Subject: Combiner box for small solar arrays

Hello,

We install solar arrays on farm and workshop roofs. Each has six strings, which we join on site from loose parts. That takes half a day and never looks the same twice. We need a finished, lockable combiner box for an outside wall, with six strings in and one DC output. We would take 3,000 a year.

The strings reach 450 V at most, with a short-circuit current of 7 A each. Their leads end in standard 4 mm PV plugs (IEC 62852), one per pole. The output is two single 16 mm² cables, 9 mm across, and the earth cable is 6 mm², 6 mm across. All cables come from below. Our crews carry 20 A photovoltaic fuses, 10 x 38 mm, which the modules allow. The inverter watches the array's insulation, so our rules ask for fuses in one pole only. We also need type 2 surge protection, and one handle that cuts both output poles under load.

The box hangs in rain and in air up to 40 °C, so IP65. One fitter holds it on a ladder while fixing it with M8 bolts: 6.5 kg at most, and no more than 380 wide, 420 high and 160 mm deep before the cables are connected.

Fuses must change without tools, and with the door open no finger may reach live metal. The door should open 120 degrees or more, close with no more than 50 N, and lock with a key. A tug of 80 N on a string lead or on the locked handle must do no harm. If the housing conducts, body and door must both be earthed, with 0.1 ohm or less between door and earth terminal.

We are aiming at a works cost of 180 euros, with no more than 60,000 euros of tooling.

Regards

**Design reasoning**

**What six strings and a wet wall ask for**

Six strings at 7 A give 42 A, or 52.5 A with a quarter added for bright cloud edges. I choose a 63 A output path and devices for at least 500 V. If one string shorts, the other five can push 5 × 7 = 35 A back into it, which a 20 A fuse interrupts. The mechanical loads are the seal's push on the door and tugs on leads and handle, which I size at 90 and 100 N.

**Fifteen openings along the lower edge**

There are twelve string inputs, two output glands and an earth gland. At a pitch of 28 mm, which leaves 9 mm between connector bodies, a single row needs 15 × 28 = 420 mm, and the limit is 380. Two rows 46 mm apart need eight columns, or 224 mm, so a body 280 mm wide takes them. Positive inputs sit in the front row and negative ones in the row nearer the wall. The body is 340 mm long and 140 mm deep.

**A body one fitter can lift**

A moulded housing would need two large tools, which I expect to take most of the tooling money. Laser-cut, folded steel needs none. Its sheet weighs about 0.43 m² × 7.85 kg/m² = 3.4 kg at 1 mm. At 1.5 mm it adds 1.7 kg and takes the box past 7 kg, so back and walls are 1 mm DC01. Only the door is 1.5 mm, for 0.44 kg more. A gust of 20 m/s presses on the middle of the fully open door with about 250 Pa × 1.2 × 0.095 m² = 29 N, as much as 15 N at its edge. In 1 mm, I estimate that 13 N there would bend the thin skirt beside the hinges. Bending strength grows with the square of the thickness, so the door takes 13 × 1.5² = 29 N. Folds stiffen the walls and door, and the welded walls stiffen the back. The back runs 30 mm past each side as a wall flange, with four 10 mm holes for the M8 bolts.

Each wall piece is an end and a side bent from one blank, so two corners are folded and two welded. The rim folds in to a ledge 18 mm wide, rises 14.2 mm and turns back out as a sealing lip. Rain that passes the door's edge runs round this channel instead of meeting the seal first.

**The seal sets the latch's load**

The door is a tray with 18 mm skirts. Its 6 mm foam gasket meets the lip with 2.2 mm of squeeze, 37%. Taking 50 kPa for the foam, the push is 0.05 N/mm² × 1,124 mm × 9 mm = 506 N, or about 500 N. Half goes to two hinges and half, 250 N, to the latch.

A key-turned cam through the door would have to drag that load: 250 N × 20 mm × 0.3 friction = 1.5 N·m on a small key, plus a hole in the sealed face. I use a draw latch on the side instead. Its lever works a 9 mm crank from a handle about 32 mm long, and a hood hooks over a keeper on the door's skirt. Shut, the crank lies about 13 degrees past dead centre, so the gasket holds the lever down. The key then only turns a cam under a bridge on the latch base, with 0.6 mm of play. The keeper's foot stops on the base after 0.5 mm, so pressing the door cannot free the hook.

Lever and hood are die-cast zinc, because their hollow curved forms would take several folded pieces each. Base, keeper and cam are S355 sheet, laser cut and zinc plated. The base is 2 mm thick: in 1.5 mm it would first yield near 300 N against the latch's 250 N, a margin of 1.2 where I want 1.5. The thicker bends leave its narrowest part 9 mm wide instead of 10, so it should hold 300 × (2 / 1.5)² × 9 / 10 = 480 N.

**One row of devices**

Six fuse holders, a two-pole surge protector and a two-pole breaker make ten 18 mm modules. With end stops that is 198 mm, so one 210 mm rail carries them all. A plain switch would also cut both poles, but would not trip on an overload.

The fuse carriers tilt 70 degrees to present the fuse, with no tool. The fuse passes a throat 10.8 mm wide, too narrow for a 12 mm test finger.

The rail sits 22 mm below the middle of the plate. That leaves 47 mm between the devices and the positive bar's cover, where the stiff 16 mm² link has to bend.

**Two bars that a finger cannot touch**

Each pole gathers in a tinned brass bar, 10 × 15 × 81 mm, with eight screw clamps. The smallest section, through a clamp, is 150 − 70 − 30 = 50 mm². At most four strings' current passes it, 42 A at full rating, or 0.84 A/mm². The ends stay (104 − 81 − 9.5)/2 = 6.75 mm from the heads of the earthed fixing screws, against the 6 mm I want in air at 500 V.

A moulded support and cover enclose each bar. Wires enter through tunnels 7.8 mm wide, and the screws lie at the bottom of 5.5 mm wells. The supports are identical. The covers differ only in the side from which each wire enters.

**Wires and earth**

The positive leads run directly to the fuses. The six negative leads go round the left of the plate as one loom, tied to five upright tabs with rubber caps over their cut edges. Live wires have XLPE insulation: I estimate that 4 mm² then carries about 24 A in the loom, more than the string's 20 A fuse.

An earth bar on the plate joins the installer's cable, the surge protector and a stud on the back. The hinges are painted and cannot be trusted as conductors, so a 6 mm² lead bridges wall and door.

**What the shop makes and what it buys**

At 3,000 a year the housing's sheets are laser cut, folded and welded, then powder coated with earth points masked. This asks for one bend radius, reliefs at corners and holes clear of bends. Bars are sawn, drilled, tapped and tinned. Supports and covers are injection moulded in flame-retardant PBT with draft and no undercuts, which is why the tunnels are open below. The gasket is die-cut. Rail, devices, connectors, glands, hinges, lock and fasteners are catalogue items.

**Order of assembly**

1. Weld and coat the body and door.
2. Build the plate on the bench: rail, devices, short links, bars, then covers dropped over the wires.
3. Bolt on the latch. Lower the plate 2.5 mm to the right, so that its tabs pass the rim, and bolt it down.
4. Fit connector housings and glands while no wires obstruct the spanner.
5. Click in the negative contacts and tie the loom, then add the positive leads.
6. Bond the gasket into the door, hang the door, fit its earth lead, rivet the hood to the latch's lever, and test polarity, insulation and earth.

**Check against the brief**

*Size:* met, at 340 wide, 376 high over the connectors and 140 mm deep, against 380, 420 and 160 mm. *Mass:* not shown yet. The model has 6.0 kg; counting every wire may bring it to about 6.35 kg, which leaves 0.15 kg under the limit of 6.5 kg. The first complete box must be weighed, and the mounting plate lightened if it is over. *Wall bolts:* met, but the left pair lies partly behind the hinges and needs a spanner, not a long socket.

*Strings, fuses, surge protection and output switch:* met on voltage, with devices for 500 V or more against 450 V. The output current is still open: I estimate that the breaker holds about 54 A in the shut box at 40 °C, against 52.5 A; to be tested warm. If it trips, the box needs a breaker that holds more when hot. *Cables:* met, with glands for 5 to 10 mm and 3 to 7 mm on cables of 9 and 6 mm. The string inputs must be of the same make as the crews' plugs, which the buyer has yet to name.

*IP65:* to be tested. It can hold only with every input plugged and every gland filled. Hinge play and door bow may cut the squeeze to about 25% at the far corners.

*Fuse change without tools:* met at the holder, which opens by hand, but missed for the whole job where a string's plug has to be unlocked with a key. Would the buyer accept such a key hung inside the door? It has to suit the make of plug that the crews use, and the model has none yet. *Finger safety:* the openings are small enough, at 10.8 mm or less against a 12 mm finger; to be tested with a finger probe. Fuses and bars stay live in daylight, so the breaker must be switched off, and then the strings unplugged, before a fuse is drawn; some makes of plug want a release key for that.

*Door angle:* met, at 180 degrees. I estimate that the fully open door takes 29 N at its edge before the skirt beside the hinges bends, against 15 N from a gust of 20 m/s; to be tested. A storm or a fitter who leans on it can still bend it, and a bent door may no longer seal. Before release the skirt needs backing plates at the hinges, or the door a stay; the model has neither yet. *Closing force:* estimated at 20 to 28 N; to be tested. *Key lock:* met; the cam bars the lever. Its 0.6 mm of play, 27 mm from the pivot, allows 1.3 degrees of the 13 to dead centre.

*Tugs:* to be tested. The latch base is the part to watch under the seal's own load: it should first yield near 480 N against 250 N, a margin of 1.9. The first latches must be pull-tested, and so must string leads in their connectors.

*Earthing:* the door lead adds under 1 milliohm (0.245 m × 0.0175 / 6 mm²); the joints are to be measured.

*Cost and tooling:* not costed, so neither 180 nor 60,000 euros is shown. Parts, labour, two casting dies and three moulds must be priced before release. Folded sheet without dies, catalogue devices, and one bar and one support used twice all help to keep both down.

design.py (build123d, millimetres) builds the pieces and their assembly, and ends with product, the parts list, where each made piece names the folder of its shop programs. Its other words: bodies: what moves as one, the first standing still; joins: how the copies of a body hold; joints: a tree, each at 0 in the pose drawn; flexible: thin and springy; stops: copies that meet at the end of a range; followers: pushed along until they touch; order: each copy with the way it comes from, and how far; show: about six seconds of the product at work; stands: false if it is held, hung or bolted down; mounted: what a wall, door or bench holds; set: formed after fitting; pushed: stays until it is moved on; yearly: how many are made in a year; spec: the ratings, loads, sizes and flows of such a product; tools: tool points with their payload; harnesses: wires and cables with their ends, holds and runs, cut to length. Part 1 of 2:

FILE: design.py
"""Six-string PV combiner box, 500 V DC, 63 A, lying on its back with the ports toward -y."""
from math import cos, radians, sin, tan

from build123d import *


# Box and door
WIDTH, LENGTH, DEPTH = 280, 340, 140
SHEET, THICK_SHEET, BEND_R, THICK_BEND_R = 1, 1.5, 1, 1.5
OUTER_R = BEND_R + SHEET
SEAM = 0.1  # half the root gap of a corner weld
FLANGE, FLANGE_R = 30, 10
WALL_HOLE, WALL_HOLE_PITCH = 10, (WIDTH + FLANGE, 235)
DOOR_SHEET, SKIRT, DOOR_GAP = 1.5, 18, 1.5  # in 1 mm a gust could bend the open door at its hinges
LEDGE_Z = DEPTH - SKIRT - DOOR_GAP
LEDGE, LIP, LIP_R = 18, 9, 6  # rain channel and sealing lip
GASKET_W, GASKET_H, GASKET_R, GASKET_INSET, SQUEEZE = 10, 6, 12, 8, 2.2
LIP_Z = DEPTH - DOOR_SHEET - GASKET_H + SQUEEZE
BRACKET_L, BRACKET_W, BRACKET_H, BRACKET_SPAN, BRACKET_AT = 64, 12, 10, 36, (-85, -20)

# Ports
STRINGS, PORT_PITCH, FIRST_PORT_X = 6, 28, -98
PLUS_Z, MINUS_Z = 70, 24
*INPUT_X, OUTPUT_X, EARTH_X = [FIRST_PORT_X + k * PORT_PITCH for k in range(STRINGS + 2)]
PLUS_PORTS, MINUS_PORTS = ([(x, z) for x in INPUT_X] for z in (PLUS_Z, MINUS_Z))
EARTH_PORT = (EARTH_X, (PLUS_Z + MINUS_Z) / 2)
M12_PORTS = [*PLUS_PORTS, *MINUS_PORTS, EARTH_PORT]
M16_PORTS = [(OUTPUT_X, PLUS_Z), (OUTPUT_X, MINUS_Z)]
PORT_PLAY = 0.5  # gland holes to IEC 62444, bare and coated
PORT_SEAL, SEAL_FREE, GLAND_TAIL, LOCKNUT_H = 1, 1.2, 7, 5
PV_BODY, PV_NECK, PV_SLEEVE, PV_WIDE, PV_WING = 18.8, 13, 12, 18.4, 9  # 4 mm PV connectors, IEC 62852
PV_MALE_L, PV_SHOULDER, PV_BARREL_L = 36, 11, 22.5
PV_TAIL, CONTACT_TAIL, PV_BORE_L, PV_PIN, PV_CRIMP = 14, 11, 23, 4, 5.2
O_RING_Z = PV_SHOULDER + 2.5
OUTPUT_GLAND = dict(thread=16, flats=19, height=25, cable=10)
EARTH_GLAND = dict(thread=12, flats=15, height=21, cable=7)

# Hinges: x along the pin, z out of the wall
HINGE_W, KNUCKLE, HINGE_Y = 40, 10, 108
LEAF_L, LEAF_T, HINGE_PIN = 18.5, 5.5, 4
HINGE_Z = LEDGE_Z + DOOR_GAP / 2
LEAF_STUDS, LEAF_STUD_L, KNURL_D, KNURL_L = [(-12.5, 9), (12.5, 9)], 6.5, 4.1, 8

# Fasteners
STUD, M3_HOLE, M4_HOLE, M5_HOLE, M6_HOLE = 4, 3.4, 4.5, 5.5, 7
NUT_M4 = dict(d=4, flats=7, height=4.6, flange=10, edge=0.8)
NUT_M6 = dict(d=6, flats=10, height=6, flange=14.2, edge=1.1)  # DIN 6923
NUT_RECESS, NUT_SEAL = (7.6, 1), (6.6, 1.25)  # diameter and height; the ring is squeezed a fifth
WASHER_M3, WASHER_M5 = (3.2, 6, 0.4), (5.1, 9.2, 1.2)  # DIN 6798 A, DIN 127 B
BEDDING = 0.15  # the holes of hinges and latch lie off their studs by the coated play, so that the gasket's push finds none
LUG_HOLE, LUG_W, LUG_T, LUG_REACH, LUG_TUBE, LUG_BORE, LUG_CRIMP = 6.4, 10, 1.7, 18, 5.5, 3.8, 8
LUG_AXIS = LUG_TUBE / 2 + 0.1

# Latch: x across, y toward the door from the lever's pivot, z out of the wall
LATCH_Z, LATCH_W, LATCH_H, CAST_WALL, DRAFT = 112, 26, 17, 2, 1
SLOPE = tan(radians(DRAFT))
PIN, PIN_HOLE, PIN_SINK = 3, 3.1, 4.5
RIVET_AT = (-9, 7.5)
PIVOT_AT, LEVER_SWING = (0, 7.2), 80  # shut, the rivet lies 13 degrees past dead centre
LEVER_END, FINGER_LIP = -34.5, 4.5
LEVER_NECK, LEVER_NOSE_R, LEVER_FLOOR, BEAK_Y = 21, 13.6, LATCH_H - 2.5, 7.6
HOOD_EDGE, HOOD_TOP, HOOD_TOP_W, HOOD_TOP_H, CHEEK_R = 3, 26, 19, 10.5, 5.5
HOOK_Y, HOOK_Z, HOOK_R, HOOK_RAKE, HOOK_RELIEF = 22, 1.1, 1, 35, 25  # the hook's round nose, and the slopes above and under it
KEEPER_W, KEEPER_T, KEEPER_RISE, KEEPER_LIP = 14, 2, 60, 5.7
KEEPER_SCREWS = [(x, 15.5) for x in (-3.25, 3.25)]
LOCK_Y, LOCK_FACE, LOCK_BOSS_H, LOCK_HEAD = -19, 16.5, 18.5, 1.2
LOCK_D, LOCK_FLATS, PLUG_D, SPIGOT = 12, 10.6, 9, (5.5, 4)
RING_D, RING_H, RING_SEAT = 15, 2.5, 16.9
CAM_Z, CAM_REACH, CAM_W, CAM_HUB, CAM_PLAY = 4.3, 8, 6, 11, 0.6
LOCK_L = LOCK_BOSS_H - CAM_Z - THICK_SHEET
BASE_T, BASE_W, BASE_EAR, BASE_TAB_W, BASE_WINDOW = 2, 16, 10.5, 18, 12
BASE_TAB_H = 14  # a cam that is turned too soon lands on the tab well short of dead centre
BASE_STUDS = [(0, 0), (0, -16)]
BASE_TAB_Y, BASE_BRIDGE_Z, BASE_RELIEF = LOCK_Y - CAM_REACH - 0.3, CAM_Z + THICK_SHEET + CAM_PLAY, 4
WING_W, WING_Y, WING_L = 21, -18.5, 22  # no wider than the lever's neck, to clear the hood's cheeks
BASE_TOP, STOP_GAP = LEDGE_Z - LATCH_Z, 0.5  # pressed in, the door stops with the keeper's foot on the base

# Mounting plate and what it carries
PLATE_W, STUD_PITCH = 236, (210, 212)
SPACER = (8.4, 13, 10)  # its bore clears the stud's flange
PLATE_Z = SHEET + SPACER[2]
PLATE_TOP = PLATE_Z + THICK_SHEET
CLINCH_HOLE = 6.4
RAIL_L, RAIL_Y, RAIL_SCREW_X = 210, -22, 87.5
RAIL_W, RAIL_H, RAIL_TROUGH, RAIL_SLOT, RAIL_SLOT_PITCH, RAIL_SLOTS = 35, 7.5, 27, (15, 5.3), 25, 8  # IEC 60715
POLE, DEVICE_H, SHOULDER, NOSE = 18, 84, 44, 45  # DIN 43880
FERRULE_L, TERMINAL_SCREW_Y, TERMINAL_Z = 12, 36, 20  # DIN 46228
TERMINAL_Y = DEVICE_H / 2 - FERRULE_L - 1  # no bare metal stands out of a terminal
FUSE_X = [(k - 4.5) * POLE for k in range(STRINGS)]
SURGE_X, BREAKER_X, END_STOP_W = 2 * POLE, 4 * POLE, 9
FUSE_D, FUSE_L, FUSE_CAP, FUSE_Z = 10.3, 38, 10, 36  # IEC 60269-6
HOLDER_D, THROAT_W, POCKET_W, POCKET_Z = 62, 10.8, 14, 26  # the throat passes the fuse, but no 12 mm finger
CLIP_Y, CLIP_W, CLIP_TOP = 12.5, 5, FUSE_Z + 3
CARRIER_PIVOT, CARRIER_HUB, CARRIER_TILT = (-29, 37), 2.5, 70  # tilted, it holds both caps 8 clear of both clips
CARRIER_STOP = CARRIER_PIVOT[0] - CARRIER_HUB - 0.2
SURGE_D, SURGE_BAY_Z, BLADE, BLADE_PITCH = 66, 12, (8, 1.5, 8), 30
BREAKER_D, HANDLE_PIVOT, HANDLE_THROW = 66, (-6, 62), 70
BAR_W, BAR_H, WAYS, EARTH_WAYS, WAY_PITCH, WAY_D, WAY_Z = 10, 15, 8, 4, 10, 7, 5.5  # a way takes 16 mm2 in a bare ferrule, IEC 60947-1 gauge B7
CLAMP_SCREW, CLAMP_SCREW_L, GATE_W = 5, 10, 7.8
PLUS_LINK_WAYS, MINUS_LINK_WAYS = (3, 4), (2, 5)  # to the surge protector and to the breaker; the strings take the other ways
FUSE_WAYS, LOOM_WAYS = ([k for k in range(WAYS) if k not in links] for links in (PLUS_LINK_WAYS, MINUS_LINK_WAYS))
BAR_L, EARTH_BAR_L, EARTH_FIX = WAYS * WAY_PITCH + 1, 68, 54
SUPPORT_L, SUPPORT_W, SUPPORT_H, SUPPORT_FIX, SUPPORT_EAR, PLASTIC_WALL, WELL_H = BAR_L + 5, 26, 14, 104, 10.5, 2, 6
COVER_W, BAR_SEAT, TUNNEL_WALL, SHUT_OFF = 15.5, 1, 1.5, 3
BARS_AT, EARTH_BAR_AT = [(-59, 80), (59, 80)], (31, -106)  # the output cables pass to the right of the earth bar
RAIL_SCREWS = [(s * RAIL_SCREW_X, RAIL_Y) for s in (-1, 1)]
SUPPORT_SCREWS = [(x + s * SUPPORT_FIX / 2, y) for x, y in BARS_AT for s in (-1, 1)]
EARTH_SCREWS = [(EARTH_BAR_AT[0] + s * EARTH_FIX / 2, EARTH_BAR_AT[1]) for s in (-1, 1)]
COVER_Z = PLATE_TOP + SUPPORT_H
BAR_Z = COVER_Z - BAR_SEAT
LUG_Z = 9  # each earth lug is jammed between two serrated nuts
WALL_LUG_TURN, DOOR_LUG_TURN = 30, 50  # from the hinge's direction, toward the back and toward the hinge: the bond folds into a loop beside the wall
LOOM_D, LOOM_Z, LOOM_BEND = 12.4, BAR_Z + WAY_Z, 28  # the six negative leads
TIE_TAB_W, TIE_TAB_R, TIE_PITCH, TIE_SLOT = 14, 3, 75, (7, 2.5)
TIE_TAB_OUT, TIE_TAB_H = PLATE_W / 2 + THICK_BEND_R + THICK_SHEET, LOOM_Z + LOOM_D / 2 - PLATE_Z
TAB_CAP_L, TAB_CAP_WALL, BOOT_GRIP, BOOT_BORE, BOOT_WALL = 12, 2, 10, 4.8, 0.6
END_TAB_X = INPUT_X[1] + PORT_PITCH / 2  # between two ports, so that their contacts can be pushed in
TIE_TABS = [(180, -END_TAB_X), (90, -TIE_PITCH), (90, 0), (90, TIE_PITCH), (0, END_TAB_X)]  # they carry the loom: the edge, as a turn from the top one, and the place along it

UP = (Align.CENTER, Align.CENTER, Align.MIN)
DOWN = (Align.CENTER, Align.CENTER, Align.MAX)

# Holes of the walls and skirts: along the wall from its middle (to the right, seen from outside), height, diameter
PORT_HOLES = [(x, z, d + PORT_PLAY) for d, ports in ((12, M12_PORTS), (16, M16_PORTS)) for x, z in ports]
LATCH_HOLES = [(x, LATCH_Z + y - BEDDING, M4_HOLE) for x, y in BASE_STUDS]
KEEPER_HOLES = [(x, LATCH_Z + y + BEDDING, M3_HOLE) for x, y in KEEPER_SCREWS]
HINGE_HOLES, DOOR_HINGE_HOLES = ([(y + a, HINGE_Z + side * (b + BEDDING), M4_HOLE) for y in (-HINGE_Y, HINGE_Y) for a, b in LEAF_STUDS] for side in (-1, 1))
FRONT, RIGHT = Plane.XZ.offset(LENGTH / 2), Plane.YZ.offset(WIDTH / 2)
LEFT = Plane((-WIDTH / 2, 0, 0), x_dir=(0, -1, 0), z_dir=(-1, 0, 0))


def folded(points, thickness=SHEET, radius=BEND_R):
    """The section of a bent sheet, from the corners of its middle line."""
    with BuildSketch() as section:
        with BuildLine():
            FilletPolyline(*points, radius=radius + thickness / 2)
        trace(line_width=thickness)
    return section.sketch


def turned(*outline):
    """A round body about z, from (radius, z) corners."""
    with BuildPart() as body:
        with BuildSketch(Plane.XZ):
            Polygon(*outline, align=None)
        revolve(axis=Axis.Z)
    return body.part


def swung(point, pivot, angle):
    """The point of a lever that comes to lie at the given one when it has swung by the angle."""
    place = Vector(pivot) + (Vector(point) - Vector(pivot)).rotate(Axis.Z, -angle)
    return place.X, place.Y


def hexagon(flats, height, bore, z=0):
    with BuildPart() as nut:
        with BuildSketch(Plane.XY.offset(z)):
            RegularPolygon(flats / 2, 6, major_radius=False)
        extrude(amount=height)
        top, edge = z + height, 0.05 * flats
        add(turned((bore / 2, z), (flats / 2, z), (0.6 * flats, z + edge), (0.6 * flats, top - edge), (flats / 2, top), (bore / 2, top)), mode=Mode.INTERSECT)
    return nut.part


def punches(wall, holes):
    with BuildPart() as pins:
        with BuildSketch(wall):
            for along, z, d in holes:
                with Locations((along, z)):
                    Circle(d / 2)
        extrude(amount=-DOOR_SHEET)  # through the thickest sheet
    return pins.part


# Box and door

def make_back():
    with BuildPart() as back:
        with BuildSketch():
            RectangleRounded(WIDTH + 2 * FLANGE, LENGTH, FLANGE_R)
            with GridLocations(*WALL_HOLE_PITCH, 2, 2):
                Circle(WALL_HOLE / 2, mode=Mode.SUBTRACT)
        extrude(amount=SHEET)
    return back.part


def lip_tips(length):
    """What comes off the lip's ends, so that a hand meets no sharp corner."""
    with BuildSketch() as tips:
        with Locations((0, LEDGE - LIP + LIP_R)):
            Rectangle(length, LIP, align=(Align.CENTER, Align.MAX))
            SlotOverall(length - 2 * (LEDGE - LIP), 2 * LIP_R, mode=Mode.SUBTRACT)
    return tips.sketch


def rim(length):
    """Ledge, neck and lip of a wall along x whose outside is y = 0, mitred at both ends."""
    mid, end, knee = SHEET / 2, length / 2 - SEAM, LEDGE - OUTER_R
    with BuildPart() as channel:
        with BuildSketch(Plane.YZ):
            add(folded([(mid, LEDGE_Z - 2 * OUTER_R), (mid, LEDGE_Z - mid), (LEDGE - mid, LEDGE_Z - mid), (LEDGE - mid, LIP_Z - mid), (LEDGE - LIP, LIP_Z - mid)]))
        extrude(amount=end, both=True)
        with BuildSketch():
            Polygon((0, 0), (end - OUTER_R, 0), (end - OUTER_R, OUTER_R), (end - knee, knee), (end - LEDGE, knee), (end - LEDGE, LEDGE), (0, LEDGE), align=None)
            mirror(about=Plane.YZ)
        extrude(amount=DEPTH, mode=Mode.INTERSECT)
        with BuildSketch(Plane.XY.offset(LIP_Z)):
            add(lip_tips(length))
        extrude(amount=-SHEET, mode=Mode.SUBTRACT)
    return channel.part


def wall_pair(*holes):
    """An end wall and a side wall, bent from one blank."""
    x, y = (WIDTH - SHEET) / 2, (LENGTH - SHEET) / 2
    with BuildPart() as walls:
        with BuildSketch(Plane.XY.offset(SHEET)):
            add(folded([(-WIDTH / 2, -y), (x, -y), (x, LENGTH / 2 - SHEET)]))
        extrude(amount=LEDGE_Z - OUTER_R - SHEET)
        with Locations((0, -LENGTH / 2)):
            add(rim(WIDTH))
        with Locations((WIDTH / 2, 0)):
            add(rim(LENGTH), rotation=(0, 0, 90))
        add(holes, mode=Mode.SUBTRACT)
    return walls.part


def make_port_walls():
    return wall_pair(punches(FRONT, PORT_HOLES), punches(RIGHT, LATCH_HOLES))


def make_hinge_walls():
    return wall_pair(punches(RIGHT, HINGE_HOLES))


def make_door():
    t, bend = DOOR_SHEET, BEND_R + DOOR_SHEET
    x, y, top, hem = (WIDTH - t) / 2, (LENGTH - t) / 2, DEPTH - t / 2, DEPTH - SKIRT
    with BuildPart() as door:
        with BuildSketch(Plane.XZ):
            add(folded([(-x, hem), (-x, top), (x, top), (x, hem)], t))
        extrude(amount=LENGTH / 2 - bend, both=True)
        with BuildSketch(Plane.YZ):
            add(folded([(-y, hem), (-y, top), (y, top), (y, hem)], t))
        extrude(amount=WIDTH / 2 - bend, both=True)
        with BuildSketch(Plane.XY.offset(hem)):  # the skirts lap, and each corner is welded shut and ground; the welds aren't drawn
            with GridLocations(0, 2 * y, 1, 2):
                Rectangle(WIDTH, t)
            with GridLocations(2 * x, 0, 2, 1):
                Rectangle(t, LENGTH - 2 * t - 4 * SEAM)
        extrude(amount=SKIRT - bend)
        add([punches(LEFT, DOOR_HINGE_HOLES), punches(RIGHT, KEEPER_HOLES)], mode=Mode.SUBTRACT)
    return door.part


def make_gasket():
    with BuildPart() as gasket:
        with BuildSketch():
            RectangleRounded(WIDTH - 2 * GASKET_INSET, LENGTH - 2 * GASKET_INSET, GASKET_R)
            offset(amount=-GASKET_W, mode=Mode.SUBTRACT)
        extrude(amount=GASKET_H)
    return gasket.part


def hat(width, span, height):
    """The middle line of a hat section, from its outside sizes."""
    x, low, high = (span - SHEET) / 2, SHEET / 2, height - SHEET / 2
    return [(-width / 2, low), (-x, low), (-x, high), (x, high), (x, low), (width / 2, low)]


def make_door_bracket():
    with BuildPart() as bracket:
        with BuildSketch(Plane.YZ):
            add(folded(hat(BRACKET_L, BRACKET_SPAN, BRACKET_H)))
        extrude(amount=BRACKET_W / 2, both=True)
    return bracket.part


def make_hinge_leaf(knuckles):
    """Two knuckles on the box, one between them on the door; the pin lies along x."""
    with BuildPart() as leaf:
        with Locations((0, LEAF_L / 2, 0)):
            Box(HINGE_W, LEAF_L, LEAF_T, align=DOWN)
        fillet(leaf.edges().filter_by(Axis.Z).group_by(Axis.Y)[-1], 2)
        fillet(leaf.edges().group_by(Axis.Z)[-1], 1)
        Cylinder(KNUCKLE / 2, HINGE_W, rotation=(0, 90, 0))
        with GridLocations(HINGE_W, 0, 3 - knuckles, 1):
            Box(HINGE_W / 2 + 0.2, KNUCKLE + 1, 2 * LEAF_T, mode=Mode.SUBTRACT)
        Cylinder(HINGE_PIN / 2 + (0.04 if knuckles == 1 else 0), HINGE_W, rotation=(0, 90, 0), mode=Mode.SUBTRACT)
        with Locations(*[(x, y, -LEAF_T) for x, y in LEAF_STUDS]):
            Cylinder(STUD / 2, LEAF_STUD_L, align=DOWN)
    return leaf.part


# Latch

def base_sole():
    """What lies on the wall: a spine, and wings that stop the lever."""
    with BuildSketch() as sole:
        with Locations((0, WING_Y)):
            RectangleRounded(WING_W, WING_L, 1)
            Rectangle(BASE_W - 2 * (THICK_BEND_R + BASE_T), BASE_TOP - WING_Y, align=(Align.CENTER, Align.MIN))
        with Locations((0, BASE_TAB_Y)):
            Rectangle(BASE_TAB_W + 2 * BASE_T, 2 * BASE_RELIEF, mode=Mode.SUBTRACT)
    return sole.sketch


def make_latch_base():
    mid, x = BASE_T / 2, (BASE_W - BASE_T) / 2
    with BuildPart() as base:
        with BuildSketch(Plane.YZ):  # the tab under whose bridge the cam turns
            add(folded([(WING_Y, mid), (BASE_TAB_Y + mid, mid), (BASE_TAB_Y + mid, BASE_TAB_H)], BASE_T, THICK_BEND_R))
        extrude(amount=BASE_TAB_W / 2, both=True)
        with Locations((0, BASE_TAB_Y)):
            Box(BASE_WINDOW, 2 * BASE_RELIEF, BASE_BRIDGE_Z, align=UP, mode=Mode.SUBTRACT)
        extrude(base_sole(), amount=BASE_T)
        with BuildSketch(Plane.XZ):  # ears for the pivot
            add(folded([(-x, PIVOT_AT[1]), (-x, mid), (x, mid), (x, PIVOT_AT[1])], BASE_T, THICK_BEND_R))
        extrude(amount=BASE_EAR / 2, both=True)
        with BuildSketch(Plane.YZ.offset(-x), Plane.YZ.offset(x)):
            with Locations(PIVOT_AT):
                Circle(BASE_EAR / 2)
                Rectangle(BASE_EAR, BASE_EAR, align=(Align.CENTER, Align.MAX), mode=Mode.SUBTRACT)
        extrude(amount=mid, both=True)
        with Locations((0, *PIVOT_AT)):
            Cylinder(PIN_HOLE / 2, BASE_W, rotation=(0, 90, 0), mode=Mode.SUBTRACT)
        with Locations(*BASE_STUDS):
            Hole(STUD / 2)
    return base.part


def on_base(y):
    """The point of the raised lever that lies on the base at y."""
    return swung((y, BASE_T), PIVOT_AT, -LEVER_SWING)


def lever_outside():
    rise = LATCH_H - BASE_T
    with BuildPart() as grip:
        for z, shoulder, lean in ((BASE_T, RIVET_AT[0] - CHEEK_R - 0.5, 0), (LATCH_H, LOCK_Y, rise * SLOPE)):
            with BuildSketch(Plane.XY.offset(z)):
                with BuildLine():
                    x, end = LATCH_W / 2 - lean, LEVER_END + lean
                    sides = Polyline((x, end + 2), (x, shoulder), (-x, shoulder), (-x, end + 2))
                    ThreePointArc(sides @ 1, (0, end), sides @ 0)
                make_face()
        loft(ruled=True)
        fillet(grip.edges().filter_by(lambda e: e.center().Z > BASE_T + 1 and e.center().Y < LOCK_Y - 1), 1.5)
    with BuildPart() as lever:
        with BuildSketch(Plane.XY.offset(BASE_T)):
            Rectangle(LEVER_NECK, -2 * LOCK_Y + 4)
        extrude(amount=rise, taper=DRAFT)
        with BuildSketch(Plane.YZ):  # the nose is round about the rivet, so that the hood's edge clears it, and ends in a beak
            with BuildLine():
                nose, beak = CenterArc(RIVET_AT, LEVER_NOSE_R, 29, 61), on_base(BEAK_Y)
                Polyline(nose @ 1, (LEVER_END, LATCH_H), (LEVER_END, 0), (beak[0] + 0.4, 0), beak, nose @ 0)
            make_face()
        extrude(amount=LATCH_W, both=True, mode=Mode.INTERSECT)
        add(grip.part)
        fillet(lever.edges(Select.NEW).filter_by(lambda e: BASE_T + 1 < e.center().Z < LATCH_H - 1), 0.4)
        with Locations((0, LOCK_Y, LATCH_H)):
            Cone(LOCK_FACE / 2 + 1.5, LOCK_FACE / 2 + 0.5, LOCK_BOSS_H - LATCH_H, align=UP)
    return lever.part


def lever_casting():
    with BuildPart() as room:
        with BuildSketch(Plane.XY.offset(BASE_T)):
            Rectangle(LEVER_NECK - 2 * CAST_WALL, -3 * LEVER_END)
        extrude(amount=LEVER_FLOOR - BASE_T, taper=DRAFT)
        with BuildSketch(Plane.XY.offset(BASE_T)):
            with Locations((0, LOCK_Y - CAST_WALL)):
                Rectangle(LATCH_W - 2 * CAST_WALL, -LEVER_END, align=(Align.CENTER, Align.MAX))
        extrude(amount=LEVER_FLOOR - BASE_T, taper=DRAFT)
        with BuildSketch(Plane.YZ):  # the beak's underside clears the ears
            Polygon((-8, LEVER_FLOOR), (8, 11.6), (8, 0), (-2 * LEVER_END, 0), (-2 * LEVER_END, LEVER_FLOOR), align=None)
        extrude(amount=LATCH_W, both=True, mode=Mode.SUBTRACT)
        fillet(room.edges().filter_by_position(Axis.Z, BASE_T + 1, LATCH_H), 0.6)
        with Locations((0, LOCK_Y, RING_SEAT)):  # the lock's ring is sunk, to pass the base's tab
            Cone(RING_D / 2 + 0.4, RING_D / 2 + 0.2, RING_H + 1, align=DOWN)
    with BuildPart() as lever:
        add(lever_outside())
        add(room.part, mode=Mode.SUBTRACT)
        with BuildSketch(Plane.YZ):
            Polygon((LEVER_END - 1, 0), (LEVER_END + FINGER_LIP + 0.5, 0), (LEVER_END + FINGER_LIP, LEVER_FLOOR), (LEVER_END - 1, LEVER_FLOOR), align=None)  # room for a finger
            Polygon((-4, 0), (8, 0), on_base(BEAK_Y + 1), on_base(-2), (1.5, 1.8), align=None)  # the heel clears the wall, and the beak stops flat on the base
        extrude(amount=LATCH_W, both=True, mode=Mode.SUBTRACT)
        with BuildSketch(Plane.XY.offset(LOCK_BOSS_H)):  # two flats keep the lock from turning
            with Locations((0, LOCK_Y)):
                add(double_d(LOCK_D + 0.2, LOCK_FLATS + 0.2), rotation=90)
        extrude(amount=LEVER_FLOOR - LOCK_BOSS_H, taper=-2 * DRAFT, mode=Mode.SUBTRACT)
    return lever.part


def make_latch_lever():
    with BuildPart() as lever:
        add(lever_casting())
        with Locations((0, *RIVET_AT)):
            Cylinder(PIN_HOLE / 2, LATCH_W, rotation=(0, 90, 0), mode=Mode.SUBTRACT)
        with Locations(*[Pos(s * LEVER_NECK / 2, *PIVOT_AT) * Rot(0, s * 90, 0) for s in (-1, 1)]):
            CounterSinkHole(PIN_HOLE / 2, PIN_SINK / 2, LEVER_NECK / 2, 90)
    return lever.part


def hood_form(inset=0):
    """The hood's outside, or with an inset the room in it; it narrows toward the hook and runs on behind the wall's face."""
    foot, top = RIVET_AT[0] - CHEEK_R - 1, HOOD_TOP - inset
    lean = (HOOD_EDGE - foot) * SLOPE
    with BuildPart() as form:
        with BuildSketch(Plane.YZ):
            with BuildLine():
                side = Polyline((top, HOOD_TOP_H - inset / 2), (top, -4 - inset), (foot, -6 - inset), (foot, LATCH_H - inset + lean), (HOOD_EDGE, LATCH_H - inset))
                TangentArc(side @ 1, side @ 0, tangent=side % 1)
            make_face()
        extrude(amount=LATCH_W, both=True)
        with BuildSketch():
            with BuildLine():
                half = Polyline(((HOOD_TOP_W - 1.5 * inset) / 2, top), (0, top), (0, foot), (LATCH_W / 2 - inset, foot), (LATCH_W / 2 - inset - lean, HOOD_EDGE))
                TangentArc(half @ 1, half @ 0, tangent=half % 1)
            make_face()
            mirror(about=Plane.YZ)
        extrude(amount=2 * LATCH_H, both=True, mode=Mode.INTERSECT)
        fillet(form.edges().filter_by(lambda e: e.center().Z > 0 and e.center().Y > foot + 1 and abs(e.center().Y - HOOD_EDGE) > 1), 2.8 - inset)
    return form.part


def hood_outside():
    foot, run = HOOK_Z - HOOK_R, HOOD_TOP + 1 - HOOK_Y
    with BuildPart() as hood:
        add(hood_form())
        with BuildSketch(Plane.YZ):  # the tip is relieved, so that it can tilt on the door
            Polygon((HOOK_Y, -10), (HOOK_Y + run, -10), (HOOK_Y + run, foot + run * tan(radians(HOOK_RELIEF))), (HOOK_Y, foot), align=None)
        extrude(amount=LATCH_W, both=True, mode=Mode.SUBTRACT)
    return hood.part


def hood_casting():
    y, z = HOOK_Y - HOOK_R, HOOK_Z + HOOK_R * tan(radians(45 - HOOK_RAKE / 2))
    with BuildPart() as room:
        add(hood_form(CAST_WALL))
        with BuildSketch(Plane.YZ) as hook:
            Polygon((y, -10), (HOOD_TOP, -10), (HOOD_TOP, z + (HOOD_TOP - y) * tan(radians(HOOK_RAKE))), (y, z), align=None)
            fillet(hook.vertices().group_by(Axis.X)[0].sort_by(Axis.Y)[-1], HOOK_R)
        extrude(amount=LATCH_W, both=True, mode=Mode.SUBTRACT)
        fillet(room.edges().sort_by_distance((0, HOOD_TOP, z))[0], 0.5)
    with BuildPart() as hood:
        add(hood_outside())
        add(room.part, mode=Mode.SUBTRACT)
        with BuildSketch(Plane.YZ):  # the cheeks end round the rivet
            with BuildLine():
                eye = CenterArc(RIVET_AT, CHEEK_R, 115, 155)
                Polyline(eye @ 1, (HOOK_Y, HOOK_Z - HOOK_R), (HOOD_TOP + 1, 0), (HOOD_TOP + 1, LATCH_H + 1), (HOOD_EDGE - 0.2, LATCH_H + 1), (HOOD_EDGE - 0.2, LATCH_H - CAST_WALL - 1), eye @ 0)
            make_face()
        extrude(amount=LATCH_W, both=True, mode=Mode.INTERSECT)
    return hood.part


def make_latch_hood():
    with BuildPart() as hood:
        add(hood_casting())
        with Locations((0, *RIVET_AT)):
            Cylinder(PIN_HOLE / 2, LATCH_W, rotation=(0, 90, 0), mode=Mode.SUBTRACT)
    return hood.part


KEEPER_FOOT = BASE_TOP + STOP_GAP
KEEPER_KNEE = HOOK_Y - (HOOK_R + KEEPER_T / 2) / sin(radians(KEEPER_RISE)) - (HOOK_Z - KEEPER_T / 2) / tan(radians(KEEPER_RISE))


def make_keeper():
    """Its lip overhangs the hook: deeply while the lever is down, barely once the lever has tilted the hood."""
    mid, rise = KEEPER_T / 2, radians(KEEPER_RISE)
    with BuildPart() as keeper:
        with BuildSketch(Plane.YZ):
            add(folded([(KEEPER_FOOT, mid), (KEEPER_KNEE, mid), (KEEPER_KNEE + KEEPER_LIP * cos(rise), mid + KEEPER_LIP * sin(rise))], KEEPER_T, KEEPER_T))
        extrude(amount=KEEPER_W / 2, both=True)
        with Locations(*KEEPER_SCREWS):
            Hole(1.5)
    return keeper.part


def double_d(d, flats):
    with BuildSketch() as section:
        Circle(d / 2)
        Rectangle(flats, d, mode=Mode.INTERSECT)
    return section.sketch


def make_lock_cam():
    with BuildPart() as cam:
        with BuildSketch():
            Circle(CAM_HUB / 2)
            RectangleRounded(CAM_W, CAM_REACH, 2, align=(Align.CENTER, Align.MAX))
            add(double_d(SPIGOT[0] + 0.2, SPIGOT[1] + 0.2), mode=Mode.SUBTRACT)
        extrude(amount=THICK_SHEET)
    return cam.part


def make_lock_barrel():
    with BuildPart() as barrel:
        extrude(double_d(LOCK_D, LOCK_FLATS), amount=0.1 - LOCK_L)
        Cylinder(LOCK_FACE / 2, LOCK_HEAD, align=UP)
        chamfer(barrel.edges().group_by(Axis.Z)[-1], 0.5)
        with Locations((0, 0, LOCK_HEAD)):
            CounterBoreHole(PLUG_D / 2 + 0.04, PLUG_D / 2 + 0.54, 1)
    return barrel.part


def make_lock_plug():
    seat = -LOCK_L
    with BuildPart() as plug:
        add(turned((0, seat), (PLUG_D / 2, seat), (PLUG_D / 2, 0.2), (PLUG_D / 2 + 0.5, 0.2), (PLUG_D / 2 + 0.5, LOCK_HEAD), (0, LOCK_HEAD)))
        with BuildSketch(Plane.XY.offset(seat)):
            add(double_d(*SPIGOT))
        extrude(amount=0.2 - THICK_SHEET)
        Box(8, 1.2, 10, mode=Mode.SUBTRACT)  # keyway
        with Locations((0, 0, seat)):
            Cylinder(1.5, 12, mode=Mode.SUBTRACT)
    return plug.part


def make_lock_ring():
    with BuildPart() as ring:
        add(make_ring(LOCK_D, RING_D, RING_H))
        chamfer(ring.edges().filter_by(GeomType.CIRCLE).group_by(SortBy.RADIUS)[-1], 0.3)
        with Locations((0, 0, RING_H)):  # slots for a pin spanner
            Box(1.5, RING_D, 1.6, mode=Mode.SUBTRACT)
    return ring.part


def make_latch_rivet():
    end = LATCH_W / 2
    return turned((1, -end - 0.6), (1.8, -end - 0.6), (2.3, -end), (PIN / 2, -end), (PIN / 2, end), (2.7, end), (1.8, end + 0.8), (0, end + 0.9), (0, 2 - end), (1, 1.5 - end))


def make_pivot_pin():
    """A rivet whose head and flared tip lie flush in the lever's countersinks."""
    end, head = LEVER_NECK / 2 - 0.1, PIN_SINK / 2 - 0.1
    neck = end - head + PIN / 2
    return turned((head - 0.6, -end), (head, -end), (PIN / 2, -neck), (PIN / 2, neck), (head, end), (0, end), (0, 1.5 - end))


# Plate, rail and bars

def plate_face():
    with BuildSketch() as face:
        RectangleRounded(PLATE_W, PLATE_W, 5)
        with GridLocations(*STUD_PITCH, 2, 2):
            Circle(M6_HOLE / 2, mode=Mode.SUBTRACT)
        with Locations(*RAIL_SCREWS, *SUPPORT_SCREWS, *EARTH_SCREWS):
            Circle(CLINCH_HOLE / 2, mode=Mode.SUBTRACT)
    return face.sketch


def tie_tab(length):
    """The tie goes through the slot, round the loom and over the tab's end."""
    with BuildSketch() as tab:
        Rectangle(TIE_TAB_W, length, align=(Align.CENTER, Align.MIN))
        fillet(tab.vertices().group_by(Axis.Y)[-1], TIE_TAB_R)
        with Locations((0, length - LOOM_D - TIE_SLOT[1] / 2)):
            SlotOverall(*TIE_SLOT, mode=Mode.SUBTRACT)
    return tab.sketch


def make_mounting_plate():
    mid = THICK_SHEET / 2
    with BuildPart() as tab:
        with BuildSketch(Plane.YZ):
            add(folded([(PLATE_W / 2 - 1, mid), (TIE_TAB_OUT - mid, mid), (TIE_TAB_OUT - mid, TIE_TAB_H)], THICK_SHEET, THICK_BEND_R))
        extrude(amount=TIE_TAB_W, both=True)
        with BuildSketch(Plane.XZ):
            add(tie_tab(TIE_TAB_H))
        extrude(amount=-PLATE_W, mode=Mode.INTERSECT)
    with BuildPart() as plate:
        extrude(plate_face(), amount=THICK_SHEET)
        with Locations(*[Rot(0, 0, edge) * Pos(along, 0) for edge, along in TIE_TABS]):
            add(tab.part)
    return plate.part


def make_tab_cap():
    """It keeps the loom off the tab's cut edges, and the tie keeps it on."""
    with BuildPart() as cap:
        with Locations((0, 0, TIE_TAB_H - TAB_CAP_L)):
            Box(TIE_TAB_W + 2 * TAB_CAP_WALL, THICK_SHEET + 2 * TAB_CAP_WALL, TAB_CAP_L + TAB_CAP_WALL, align=UP)
        fillet(cap.edges().filter_by(Axis.Y).group_by(Axis.Z)[-1], TIE_TAB_R + TAB_CAP_WALL)
        fillet((cap.faces().filter_by(Plane.XZ).edges() - cap.edges().group_by(Axis.Z)[0]), TAB_CAP_WALL)
        with BuildSketch(Plane.XZ):
            add(tie_tab(TIE_TAB_H))
        extrude(amount=THICK_SHEET / 2, both=True, mode=Mode.SUBTRACT)
    return cap.part


def make_din_rail():
    """Top-hat rail 35 x 7.5, IEC 60715; the lips' front face is z = 0."""
    with BuildPart() as rail:
        with BuildSketch(Plane.YZ):
            add(folded(hat(RAIL_W, RAIL_TROUGH, RAIL_H)))
        extrude(amount=RAIL_L / 2, both=True)
        with BuildSketch():
            with GridLocations(RAIL_SLOT_PITCH, 0, RAIL_SLOTS, 1):
                SlotOverall(*RAIL_SLOT)
        extrude(amount=RAIL_H, mode=Mode.SUBTRACT)
    return rail.part


def ways(count):
    return [(k - (count - 1) / 2) * WAY_PITCH for k in range(count)]


def make_busbar(length=BAR_L, count=WAYS):
    with BuildPart() as bar:
        Box(length, BAR_W, BAR_H, align=UP)
        with Locations(*[(x, 0, WAY_Z) for x in ways(count)]):
            Cylinder(WAY_D / 2, BAR_W, rotation=(90, 0, 0), mode=Mode.SUBTRACT)
            Cylinder(CLAMP_SCREW / 2, BAR_H, align=UP, mode=Mode.SUBTRACT)
    return bar.part


def make_earth_bar():
    with BuildPart() as bar:
        add(make_busbar(EARTH_BAR_L, EARTH_WAYS))
        with GridLocations(EARTH_FIX, 0, 2, 1):
            Hole(M5_HOLE / 2)
    return bar.part


def support_outside():
    with BuildPart() as support:
        with BuildSketch():
            RectangleRounded(SUPPORT_L, SUPPORT_W, 2)
        extrude(amount=SUPPORT_H, taper=DRAFT)
        with BuildSketch():
            SlotCenterToCenter(SUPPORT_FIX, SUPPORT_EAR)
        extrude(amount=SUPPORT_H, taper=DRAFT)
        with BuildSketch(Plane.XY.offset(SUPPORT_H)):  # the bar's seat takes the screws' torque and the wires' pull
            Rectangle(BAR_L + 0.6, BAR_W + 0.3)
        extrude(amount=-BAR_SEAT, taper=DRAFT, mode=Mode.SUBTRACT)
    return support.part


def make_busbar_support():
    with BuildPart() as pockets:  # cored from below, between ribs
        with BuildSketch():
            with GridLocations(BAR_L / 4 + 0.5, 0, 4, 1):
                Rectangle(BAR_L / 4 - 1, SUPPORT_W - 2 * PLASTIC_WALL)
            with GridLocations(BAR_L + 8, 0, 2, 1):
                Rectangle(4.5, SUPPORT_EAR - 2 * PLASTIC_WALL)
        extrude(amount=SUPPORT_H - PLASTIC_WALL - BAR_SEAT / 2, taper=DRAFT)
        fillet(pockets.edges().filter_by_position(Axis.Z, 1, SUPPORT_H), 0.8)
    with BuildPart() as support:
        add(support_outside())
        add(pockets.part, mode=Mode.SUBTRACT)
        with GridLocations(SUPPORT_FIX, 0, 2, 1):
            Cone(M5_HOLE / 2 + SUPPORT_H * SLOPE, M5_HOLE / 2, SUPPORT_H, align=UP, mode=Mode.SUBTRACT)
    return support.part


def gates(upper):
    """Place and side at which each wire enters; the wall opposite is shut, and stops the wire."""
    return [(x, 1 if k in upper else -1) for k, x in enumerate(ways(WAYS))]


def cover_outside(upper=()):
    top = BAR_H - BAR_SEAT + PLASTIC_WALL
    with BuildPart() as cover:
        with BuildSketch():
            RectangleRounded(SUPPORT_L, COVER_W, 2)
        extrude(amount=top, taper=DRAFT)
        fillet(cover.edges().group_by(Axis.Z)[-1], 1)
        with BuildSketch():
            SlotCenterToCenter(SUPPORT_FIX, SUPPORT_EAR)
        extrude(amount=PLASTIC_WALL, taper=DRAFT)
        with BuildSketch():  # tunnels keep fingers off the bar
            with Locations(*[(x, side * (SUPPORT_W + BAR_W) / 4) for x, side in gates(upper)]):
                Rectangle(GATE_W + 2 * TUNNEL_WALL, (SUPPORT_W - BAR_W) / 2 - 0.5)
        extrude(amount=WAY_Z - BAR_SEAT + GATE_W / 2 + TUNNEL_WALL, taper=SHUT_OFF)
        with Locations(*[(x, 0, top) for x in ways(WAYS)]):  # wells keep them off the screws
            Cone(4.4, 4.2, WELL_H, align=UP)
    return cover.part


def make_busbar_cover(upper=LOOM_WAYS):
    """The negative bar's: the loom enters from above, the links from the devices' side."""
    roof = BAR_H - BAR_SEAT  # it bears on the bar
    with BuildPart() as room:
        with BuildSketch():
            Rectangle(BAR_L + 1.6, BAR_W + 1.6)
        extrude(amount=roof, taper=DRAFT)
        fillet(room.edges().filter_by_position(Axis.Z, 1, 2 * BAR_H), 0.5)
    with BuildPart() as cover:
        add(cover_outside(upper))
        add(room.part, mode=Mode.SUBTRACT)
        with Locations(*[(x, 0, roof) for x in ways(WAYS)]):
            Cone(M5_HOLE / 2 + 0.15, M5_HOLE / 2, PLASTIC_WALL + WELL_H, align=UP, mode=Mode.SUBTRACT)
        for x, side in gates(upper):
            with BuildSketch(Plane.XZ) as mouth:
                with Locations((x, 0)):
                    Trapezoid(GATE_W, WAY_Z - BAR_SEAT + GATE_W / 2, 90 - 2 * DRAFT, align=(Align.CENTER, Align.MIN))
                fillet(mouth.vertices().group_by(Axis.Y)[-1], 3)
            extrude(amount=-side * SUPPORT_W, mode=Mode.SUBTRACT)
        with GridLocations(SUPPORT_FIX, 0, 2, 1):
            Hole(M5_HOLE / 2)
    return cover.part


def make_plus_bar_cover():
    """All eight wires enter from the devices' side."""
    return make_busbar_cover(upper=())


# Bought rail devices: z = 0 on the rail's face, the rail along x

def din_foot():
    """The recess for a 35 mm rail, IEC 60715: a fixed hook at +y, a sprung catch with a lead-in at -y."""
    y = RAIL_W / 2 + 0.1
    with BuildSketch() as recess:
        Polygon((y, 0), (-y, 0), (-y, -1.2), (1.5 - y, -1.2), (1.5 - y, -1.8), (-y - 0.5, -5.5), (y - 2, -5.5), (y - 2, -1.2), (y, -1.2), align=None)
    return recess.sketch


def device_case(poles, depth, lower_terminals):
    y, nose = DEVICE_H / 2, NOSE / 2
    with BuildPart() as case:
        with BuildSketch(Plane.YZ):
            Polygon((-y - 4, -5), (y, -5), (y, SHOULDER), (nose, SHOULDER), (nose, depth), (-nose, depth), (-nose, SHOULDER), (-y, SHOULDER), (-y, -2.5), (-y - 4, -2.5), align=None)
            add(din_foot(), mode=Mode.SUBTRACT)
        extrude(amount=poles * POLE / 2 - 0.1, both=True)
        for side, count in ((1, poles), (-1, lower_terminals)):
            with GridLocations(POLE, 0, count, 1):
                with Locations((0, side * y, TERMINAL_Z)):
                    Box(8, 2 * (y - TERMINAL_Y), 8, mode=Mode.SUBTRACT)
                with Locations((0, side * TERMINAL_SCREW_Y, SHOULDER)):
                    Hole(3.5, 8)
    return case.part


def make_fuse_clip():
    strip, jaw = 0.8, FUSE_D / 2 - 0.1  # each jaw presses 0.1 into the cap
    x, z, knee = jaw + strip / 2, POCKET_Z + strip / 2, CLIP_TOP - 1.6
    with BuildPart() as clip:
        with BuildSketch(Plane.XZ.offset(-CLIP_Y)):
            add(folded([(-x - 0.8, CLIP_TOP), (-x, knee), (-x, z), (x, z), (x, knee), (x + 0.8, CLIP_TOP)], strip))
        extrude(amount=CLIP_W / 2, both=True)
        with BuildSketch(Plane.YZ):  # the tail runs into the terminal
            add(folded([(CLIP_Y, z), (TERMINAL_Y - strip / 2, z), (TERMINAL_Y - strip / 2, TERMINAL_Z - 3.6), (TERMINAL_SCREW_Y, TERMINAL_Z - 3.6)], strip))
        extrude(amount=3.6, both=True)
    return clip.part


def make_fuse_holder():
    end, lid, bed = FUSE_L / 2 + 1.5, HOLDER_D - 2, CARRIER_PIVOT[1] - CARRIER_HUB - 0.5
    with BuildPart() as holder:
        add(device_case(1, HOLDER_D, 1))
        with Locations((0, 0, POCKET_Z)):  # the clips lie in a pocket behind the throat
            Box(POCKET_W, 2 * end, CLIP_TOP + 1 - POCKET_Z, align=UP, mode=Mode.SUBTRACT)
        with BuildSketch(Plane.YZ):  # the throat; its ends stop the carrier, shut and open
            Polygon((end, POCKET_Z), (end, lid), (NOSE / 2, lid), (NOSE / 2, HOLDER_D), (CARRIER_STOP, HOLDER_D), (CARRIER_STOP, bed), (-end - 1, bed), (-end - 1, POCKET_Z), align=None)
        extrude(amount=THROAT_W / 2, both=True, mode=Mode.SUBTRACT)
        with Locations((0, *CARRIER_PIVOT)):
            Cylinder(1.6, POLE - 2, rotation=(0, 90, 0), mode=Mode.SUBTRACT)
            Box(POLE - 2, 2.96, 10, align=UP, mode=Mode.SUBTRACT)  # the trunnions click in
        with PolarLocations(0, 2):
            add(make_fuse_clip(), mode=Mode.SUBTRACT)
    return holder.part

def make_fuse_carrier():
    nose, lid, low, floor, mouth = NOSE / 2, HOLDER_D - 2, FUSE_Z - 7, -FUSE_L / 2, FUSE_L / 2 - FUSE_CAP - 1
    y, z = CARRIER_PIVOT
    heel = [swung((CARRIER_STOP, height), CARRIER_PIVOT, CARRIER_TILT) for height in (SHOULDER, SHOULDER - 2)]
    with BuildPart() as carrier:
        with BuildSketch(Plane.YZ):  # arm, cradle, and lid with its finger tab
            Polygon((-nose, HOLDER_D), (-nose, SHOULDER), *heel, (y, z + CARRIER_HUB), (y, z - CARRIER_HUB), (floor - 2, z - CARRIER_HUB), (floor - 2, low),
                    (mouth, low), (mouth, lid), (nose + 3, lid), (nose + 3, HOLDER_D + 1.5), (nose - 2, HOLDER_D), align=None)
            with Locations(CARRIER_PIVOT):
                Circle(CARRIER_HUB)
        extrude(amount=THROAT_W / 2 - 0.2, both=True)
        with BuildSketch(Plane.XZ.offset(-floor)):
            with Locations((0, FUSE_Z)):
                Circle(FUSE_D / 2 - 0.02)  # a light grip keeps the fuse from dropping out
            with Locations(*[(s * THROAT_W / 2, CLIP_TOP + 1) for s in (-1, 1)]):  # the cradle passes between the jaws, and bares the caps' sides
                Rectangle(2.2, FUSE_Z, align=(Align.CENTER, Align.MAX))
        extrude(amount=-FUSE_L, mode=Mode.SUBTRACT)
        with Locations((0, y, z)):
            Cylinder(1.5, POLE - 2.2, rotation=(0, 90, 0))
    return carrier.part


def make_fuse():
    end, cap, r = FUSE_L / 2, FUSE_L / 2 - FUSE_CAP, FUSE_D / 2
    return turned((0, -end), (r - 0.4, -end), (r, 0.4 - end), (r, -cap), (r - 0.3, 0.3 - cap), (r, 0.6 - cap), (r, cap - 0.6), (r - 0.3, cap - 0.3), (r, cap), (r, end - 0.4), (r - 0.4, end), (0, end))


def make_surge_base():
    with BuildPart() as base:
        add(device_case(2, SURGE_D, 1))
        with Locations((0, 0, SURGE_BAY_Z)):
            Box(2 * POLE, NOSE, SURGE_D, align=UP, mode=Mode.SUBTRACT)
            with GridLocations(POLE, BLADE_PITCH, 2, 2):
                Box(*BLADE, align=DOWN, mode=Mode.SUBTRACT)
    return base.part


def make_surge_cartridge():
    with BuildPart() as cartridge:
        Box(POLE - 0.3, NOSE - 0.2, SURGE_D - SURGE_BAY_Z, align=UP)
        with Locations((0, 5, SURGE_D - SURGE_BAY_Z)):  # status window
            Box(10, 6, 2, mode=Mode.SUBTRACT)
        with GridLocations(0, BLADE_PITCH, 1, 2):  # blades
            Box(*BLADE, align=DOWN)
    return cartridge.part


def make_breaker():
    with BuildPart() as case:
        add(device_case(2, BREAKER_D, 2))
        with Locations(*[(s * POLE / 2, *HANDLE_PIVOT) for s in (-1, 1)]):
            Cylinder(3.6, 12.4, rotation=(0, 90, 0), mode=Mode.SUBTRACT)
            for angle in (-HANDLE_THROW / 2, 0, HANDLE_THROW / 2):  # the slot's ends stop the handle
                Box(8.4, 4, 12, rotation=(angle, 0, 0), align=UP, mode=Mode.SUBTRACT)
    return case.part


def make_breaker_handle():
    with BuildPart() as handle:
        with Locations((0, 0, 14)):
            Box(2 * POLE - 3, 6, 6)
        fillet(handle.edges().filter_by(Axis.X), 1.5)
        with GridLocations(POLE, 0, 2, 1):
            Cylinder(3.5, 12, rotation=(0, 90, 0))
            Box(8, 4, 12, align=UP)
    return handle.part


def make_end_stop():
    with BuildPart() as stop:
        with BuildSketch(Plane.YZ):
            Polygon((-22, -5), (22, -5), (22, 14), (12, 28), (-12, 28), (-22, 14), align=None)
            add(din_foot(), mode=Mode.SUBTRACT)
        extrude(amount=END_STOP_W / 2, both=True)
    return stop.part


# Bought fittings of the port wall: z = 0 on its outside

def pv_housing():
    """Thread, flange and neck of a panel connector."""
    return turned((PV_CRIMP / 2, -PV_TAIL), (6, -PV_TAIL), (6, PORT_SEAL), (PV_BODY / 2, PORT_SEAL), (PV_BODY / 2, 5.5), (PV_NECK / 2, 8), (PV_NECK / 2, PV_SHOULDER), (PV_CRIMP / 2, PV_SHOULDER))


def make_plus_connector():
    with BuildPart() as housing:
        with BuildSketch(Plane.XY.offset(PORT_SEAL)):
            add(double_d(PV_WIDE, PV_WING), rotation=90)
        extrude(amount=PV_MALE_L - PORT_SEAL)
        with Locations((0, 0, PV_MALE_L - 11)):  # windows that the mate's arms snap into
            Box(PV_BODY, PV_WING, 7, mode=Mode.SUBTRACT)
        with BuildSketch(Plane.XY.offset(PV_MALE_L)):  # their ways in
            add(double_d(PV_WIDE - 2, PV_WING - 2), rotation=90)
        extrude(amount=-8, mode=Mode.SUBTRACT)
        with Locations((0, 0, PV_SHOULDER + 4.5)):  # grip pockets
            with GridLocations(PV_SLEEVE, PV_WING, 2, 2):
                Box(3, 4, 10, mode=Mode.SUBTRACT)
        Cylinder(PV_SLEEVE / 2, PV_MALE_L, align=UP)
        add(pv_housing())
        with Locations((0, 0, PV_MALE_L)):
            CounterBoreHole(PV_CRIMP / 2, 8.1 / 2, PV_BORE_L)
            Hole(9.7 / 2, 5)
    return housing.part


def make_minus_connector():
    step, tip = PV_SHOULDER + 4.5, PV_SHOULDER + PV_BARREL_L
    with BuildPart() as housing:
        with BuildSketch(Plane.XY.offset(PORT_SEAL)):
            add(double_d(PV_WIDE, PV_WING), rotation=90)
        extrude(amount=PV_SHOULDER - PORT_SEAL)
        add(pv_housing())
        add(turned((0, PV_SHOULDER), (4.6, PV_SHOULDER), (4.6, O_RING_Z - 1.1), (3.5, O_RING_Z - 1.1), (3.5, O_RING_Z + 1.1), (4.6, O_RING_Z + 1.1),
                   (4.6, step), (4, step), (4, tip - 0.5), (3.5, tip), (0, tip)))
        with BuildSketch(Plane.XZ):  # latch arms
            with Locations((0, PV_SHOULDER)):
                Polygon((6.7, 0), (7.7, 0), (7.7, 7.7), (8.4, 7.7), (7.2, 11), (6.7, 11), align=None)
            mirror(about=Plane.YZ)
        extrude(amount=2.7, both=True)
        with Locations((0, 0, tip - 2)):
            Cylinder(PV_CRIMP / 2, tip + PV_TAIL, align=DOWN, mode=Mode.SUBTRACT)
        Hole(PV_PIN / 2 + 0.2)
    return housing.part


def make_pin_contact():
    floor = PV_MALE_L - PV_BORE_L
    return turned((0, -CONTACT_TAIL), (PV_CRIMP / 2, -CONTACT_TAIL), (PV_CRIMP / 2, floor), (PV_PIN / 2, floor), (PV_PIN / 2, floor + 9), (1.3, floor + 9.5), (0, floor + 9.5))


def make_socket_contact():
    mouth = PV_SHOULDER + PV_BARREL_L - 2
    return turned((0, -CONTACT_TAIL), (PV_CRIMP / 2, -CONTACT_TAIL), (PV_CRIMP / 2, mouth), (PV_PIN / 2, mouth), (PV_PIN / 2, mouth - 16), (0, mouth - 16))


def make_o_ring():
    with BuildPart() as ring:
        Torus(4.25, 0.75)
    return ring.part


def make_gland_body(thread, flats, height, cable):
    bore, neck, collar = cable / 2 + 0.3, flats / 2 - 1.3, flats * 0.59
    with BuildPart() as body:
        add(turned((bore, -GLAND_TAIL), (thread / 2, -GLAND_TAIL), (thread / 2, PORT_SEAL), (collar, PORT_SEAL), (collar, 2.5), (neck, 2.5), (neck, height - 8), (bore + 1, height - 8), (bore + 1, 8), (bore, 8)))
        add(hexagon(flats, 4.5, thread, PORT_SEAL))
    return body.part


def make_gland_insert(thread, flats, height, cable):
    return turned((cable / 2 - 0.5, 8), (cable / 2 + 1.3, 8), (cable / 2 + 1.3, height - 2), (cable / 2 - 0.5, height - 2))


def make_gland_cap(thread, flats, height, cable):
    neck = flats / 2 - 1.3
    with BuildPart() as cap:
        with Locations((0, 0, 9)):
            Cylinder(flats / 2 - 0.2, height - 9, align=UP)
        fillet(cap.edges().group_by(Axis.Z)[-1], (flats - cable) / 2 - 0.8)
        add(hexagon(flats, height - 15, 2 * neck, 9))
        add(turned((0, 9), (neck, 9), (neck, height - 6), (cable / 2 + 1.3, height - 2), (cable / 2, height - 2), (cable / 2, height), (0, height)), mode=Mode.SUBTRACT)
    return cap.part


# Fasteners

def make_ring(bore, outside, thickness):
    return turned((bore / 2, 0), (outside / 2, 0), (outside / 2, thickness), (bore / 2, thickness))


def make_lock_washer(bore, outside, thickness):
    """Drawn pressed flat."""
    with BuildPart() as washer:
        add(make_ring(bore, outside, thickness))
        Box(0.4, outside, 3 * thickness, align=(Align.CENTER, Align.MIN, Align.CENTER), mode=Mode.SUBTRACT)
    return washer.part


def make_pin(d, length):
    return turned((0, 0), (d / 2, 0), (d / 2, length - 0.3), (d / 2 - 0.3, length), (0, length))


def make_hinge_pin():
    with BuildPart() as pin:
        add(make_pin(HINGE_PIN, HINGE_W))
        Cylinder(KNURL_D / 2, KNURL_L, align=UP)  # the knurl bites in the upper knuckle; drawn smooth
    return pin.part


def make_pan_screw(d, length, head, height):
    with BuildPart() as screw:
        add(turned((0, -length), (0.38 * d, -length), (d / 2, 0.12 * d - length), (d / 2, 0), (head / 2, 0), (head / 2, 0.45 * height), (0.3 * head, height), (0, height)))
        with Locations((0, 0, height)):
            with PolarLocations(0, 2, angular_range=180):
                Box(0.9 * d, 0.2 * d, height, mode=Mode.SUBTRACT)
    return screw.part


def make_cam_screw():
    with BuildPart() as screw:
        add(turned((0, -6), (1.15, -6), (1.5, -5.65), (1.5, 0), (2.85, 0), (2.85, 0.25), (2.6, 0.65), (1.2, 1.65), (0, 1.65)))
        with BuildSketch(Plane.XY.offset(1.65)):
            RegularPolygon(1, 6, major_radius=False)
        extrude(amount=-1, mode=Mode.SUBTRACT)
    return screw.part


def make_clamp_screw():
    with BuildPart() as screw:  # all are drawn flush with their bar; tightened, they stand about 1.5 higher on 16 mm2 and 1 lower on 4 mm2
        Cylinder(CLAMP_SCREW / 2, CLAMP_SCREW_L, align=DOWN)
        chamfer(screw.edges().group_by(Axis.Z)[0], 0.6)
        with BuildSketch():
            RegularPolygon(1.25, 6, major_radius=False)
        extrude(amount=-3, mode=Mode.SUBTRACT)
    return screw.part


def make_clinch_nut():
    return turned((2.5, -0.9), (CLINCH_HOLE / 2, -0.9), (CLINCH_HOLE / 2, 0), (4.35, 0), (4.35, 2), (2.5, 2))


def make_weld_stud():
    return turned((0, 0), (3.75, 0), (3.75, 1), (3, 1), (3, 19.4), (2.4, 20), (0, 20))


def make_flange_nut(d, flats, height, flange, edge):
    with BuildPart() as nut:  # without the teeth under the flange
        add(hexagon(flats, height, d))
        add(turned((d / 2, 0), (flange / 2, 0), (flange / 2, edge), (flats / 2 - 0.2, edge + 0.9), (d / 2, edge + 0.9)))
    return nut.part


def make_sealing_nut():
    """Its rim seats on the wall, metal to metal; the ring in its recess seals wall and thread, and brakes the nut."""
    with BuildPart() as nut:
        add(make_flange_nut(**{**NUT_M4, "edge": 1.4}))
        Cylinder(NUT_RECESS[0] / 2, NUT_RECESS[1], align=UP, mode=Mode.SUBTRACT)
    return nut.part


def make_lug():
    with BuildPart() as lug:
        with BuildSketch():
            Circle(LUG_W / 2)
            Rectangle(LUG_W / 2 + 2, LUG_W, align=(Align.MIN, Align.CENTER))
            Rectangle(LUG_REACH - LUG_CRIMP, LUG_TUBE, align=(Align.MIN, Align.CENTER))
            Circle(LUG_HOLE / 2, mode=Mode.SUBTRACT)
        extrude(amount=LUG_T)
        with Locations(Plane.YZ.offset(LUG_REACH).location * Pos(0, LUG_AXIS)):
            Cylinder(LUG_TUBE / 2, LUG_CRIMP + 1, align=DOWN)
            Cylinder(LUG_BORE / 2, LUG_CRIMP, align=DOWN, mode=Mode.SUBTRACT)
    return lug.part
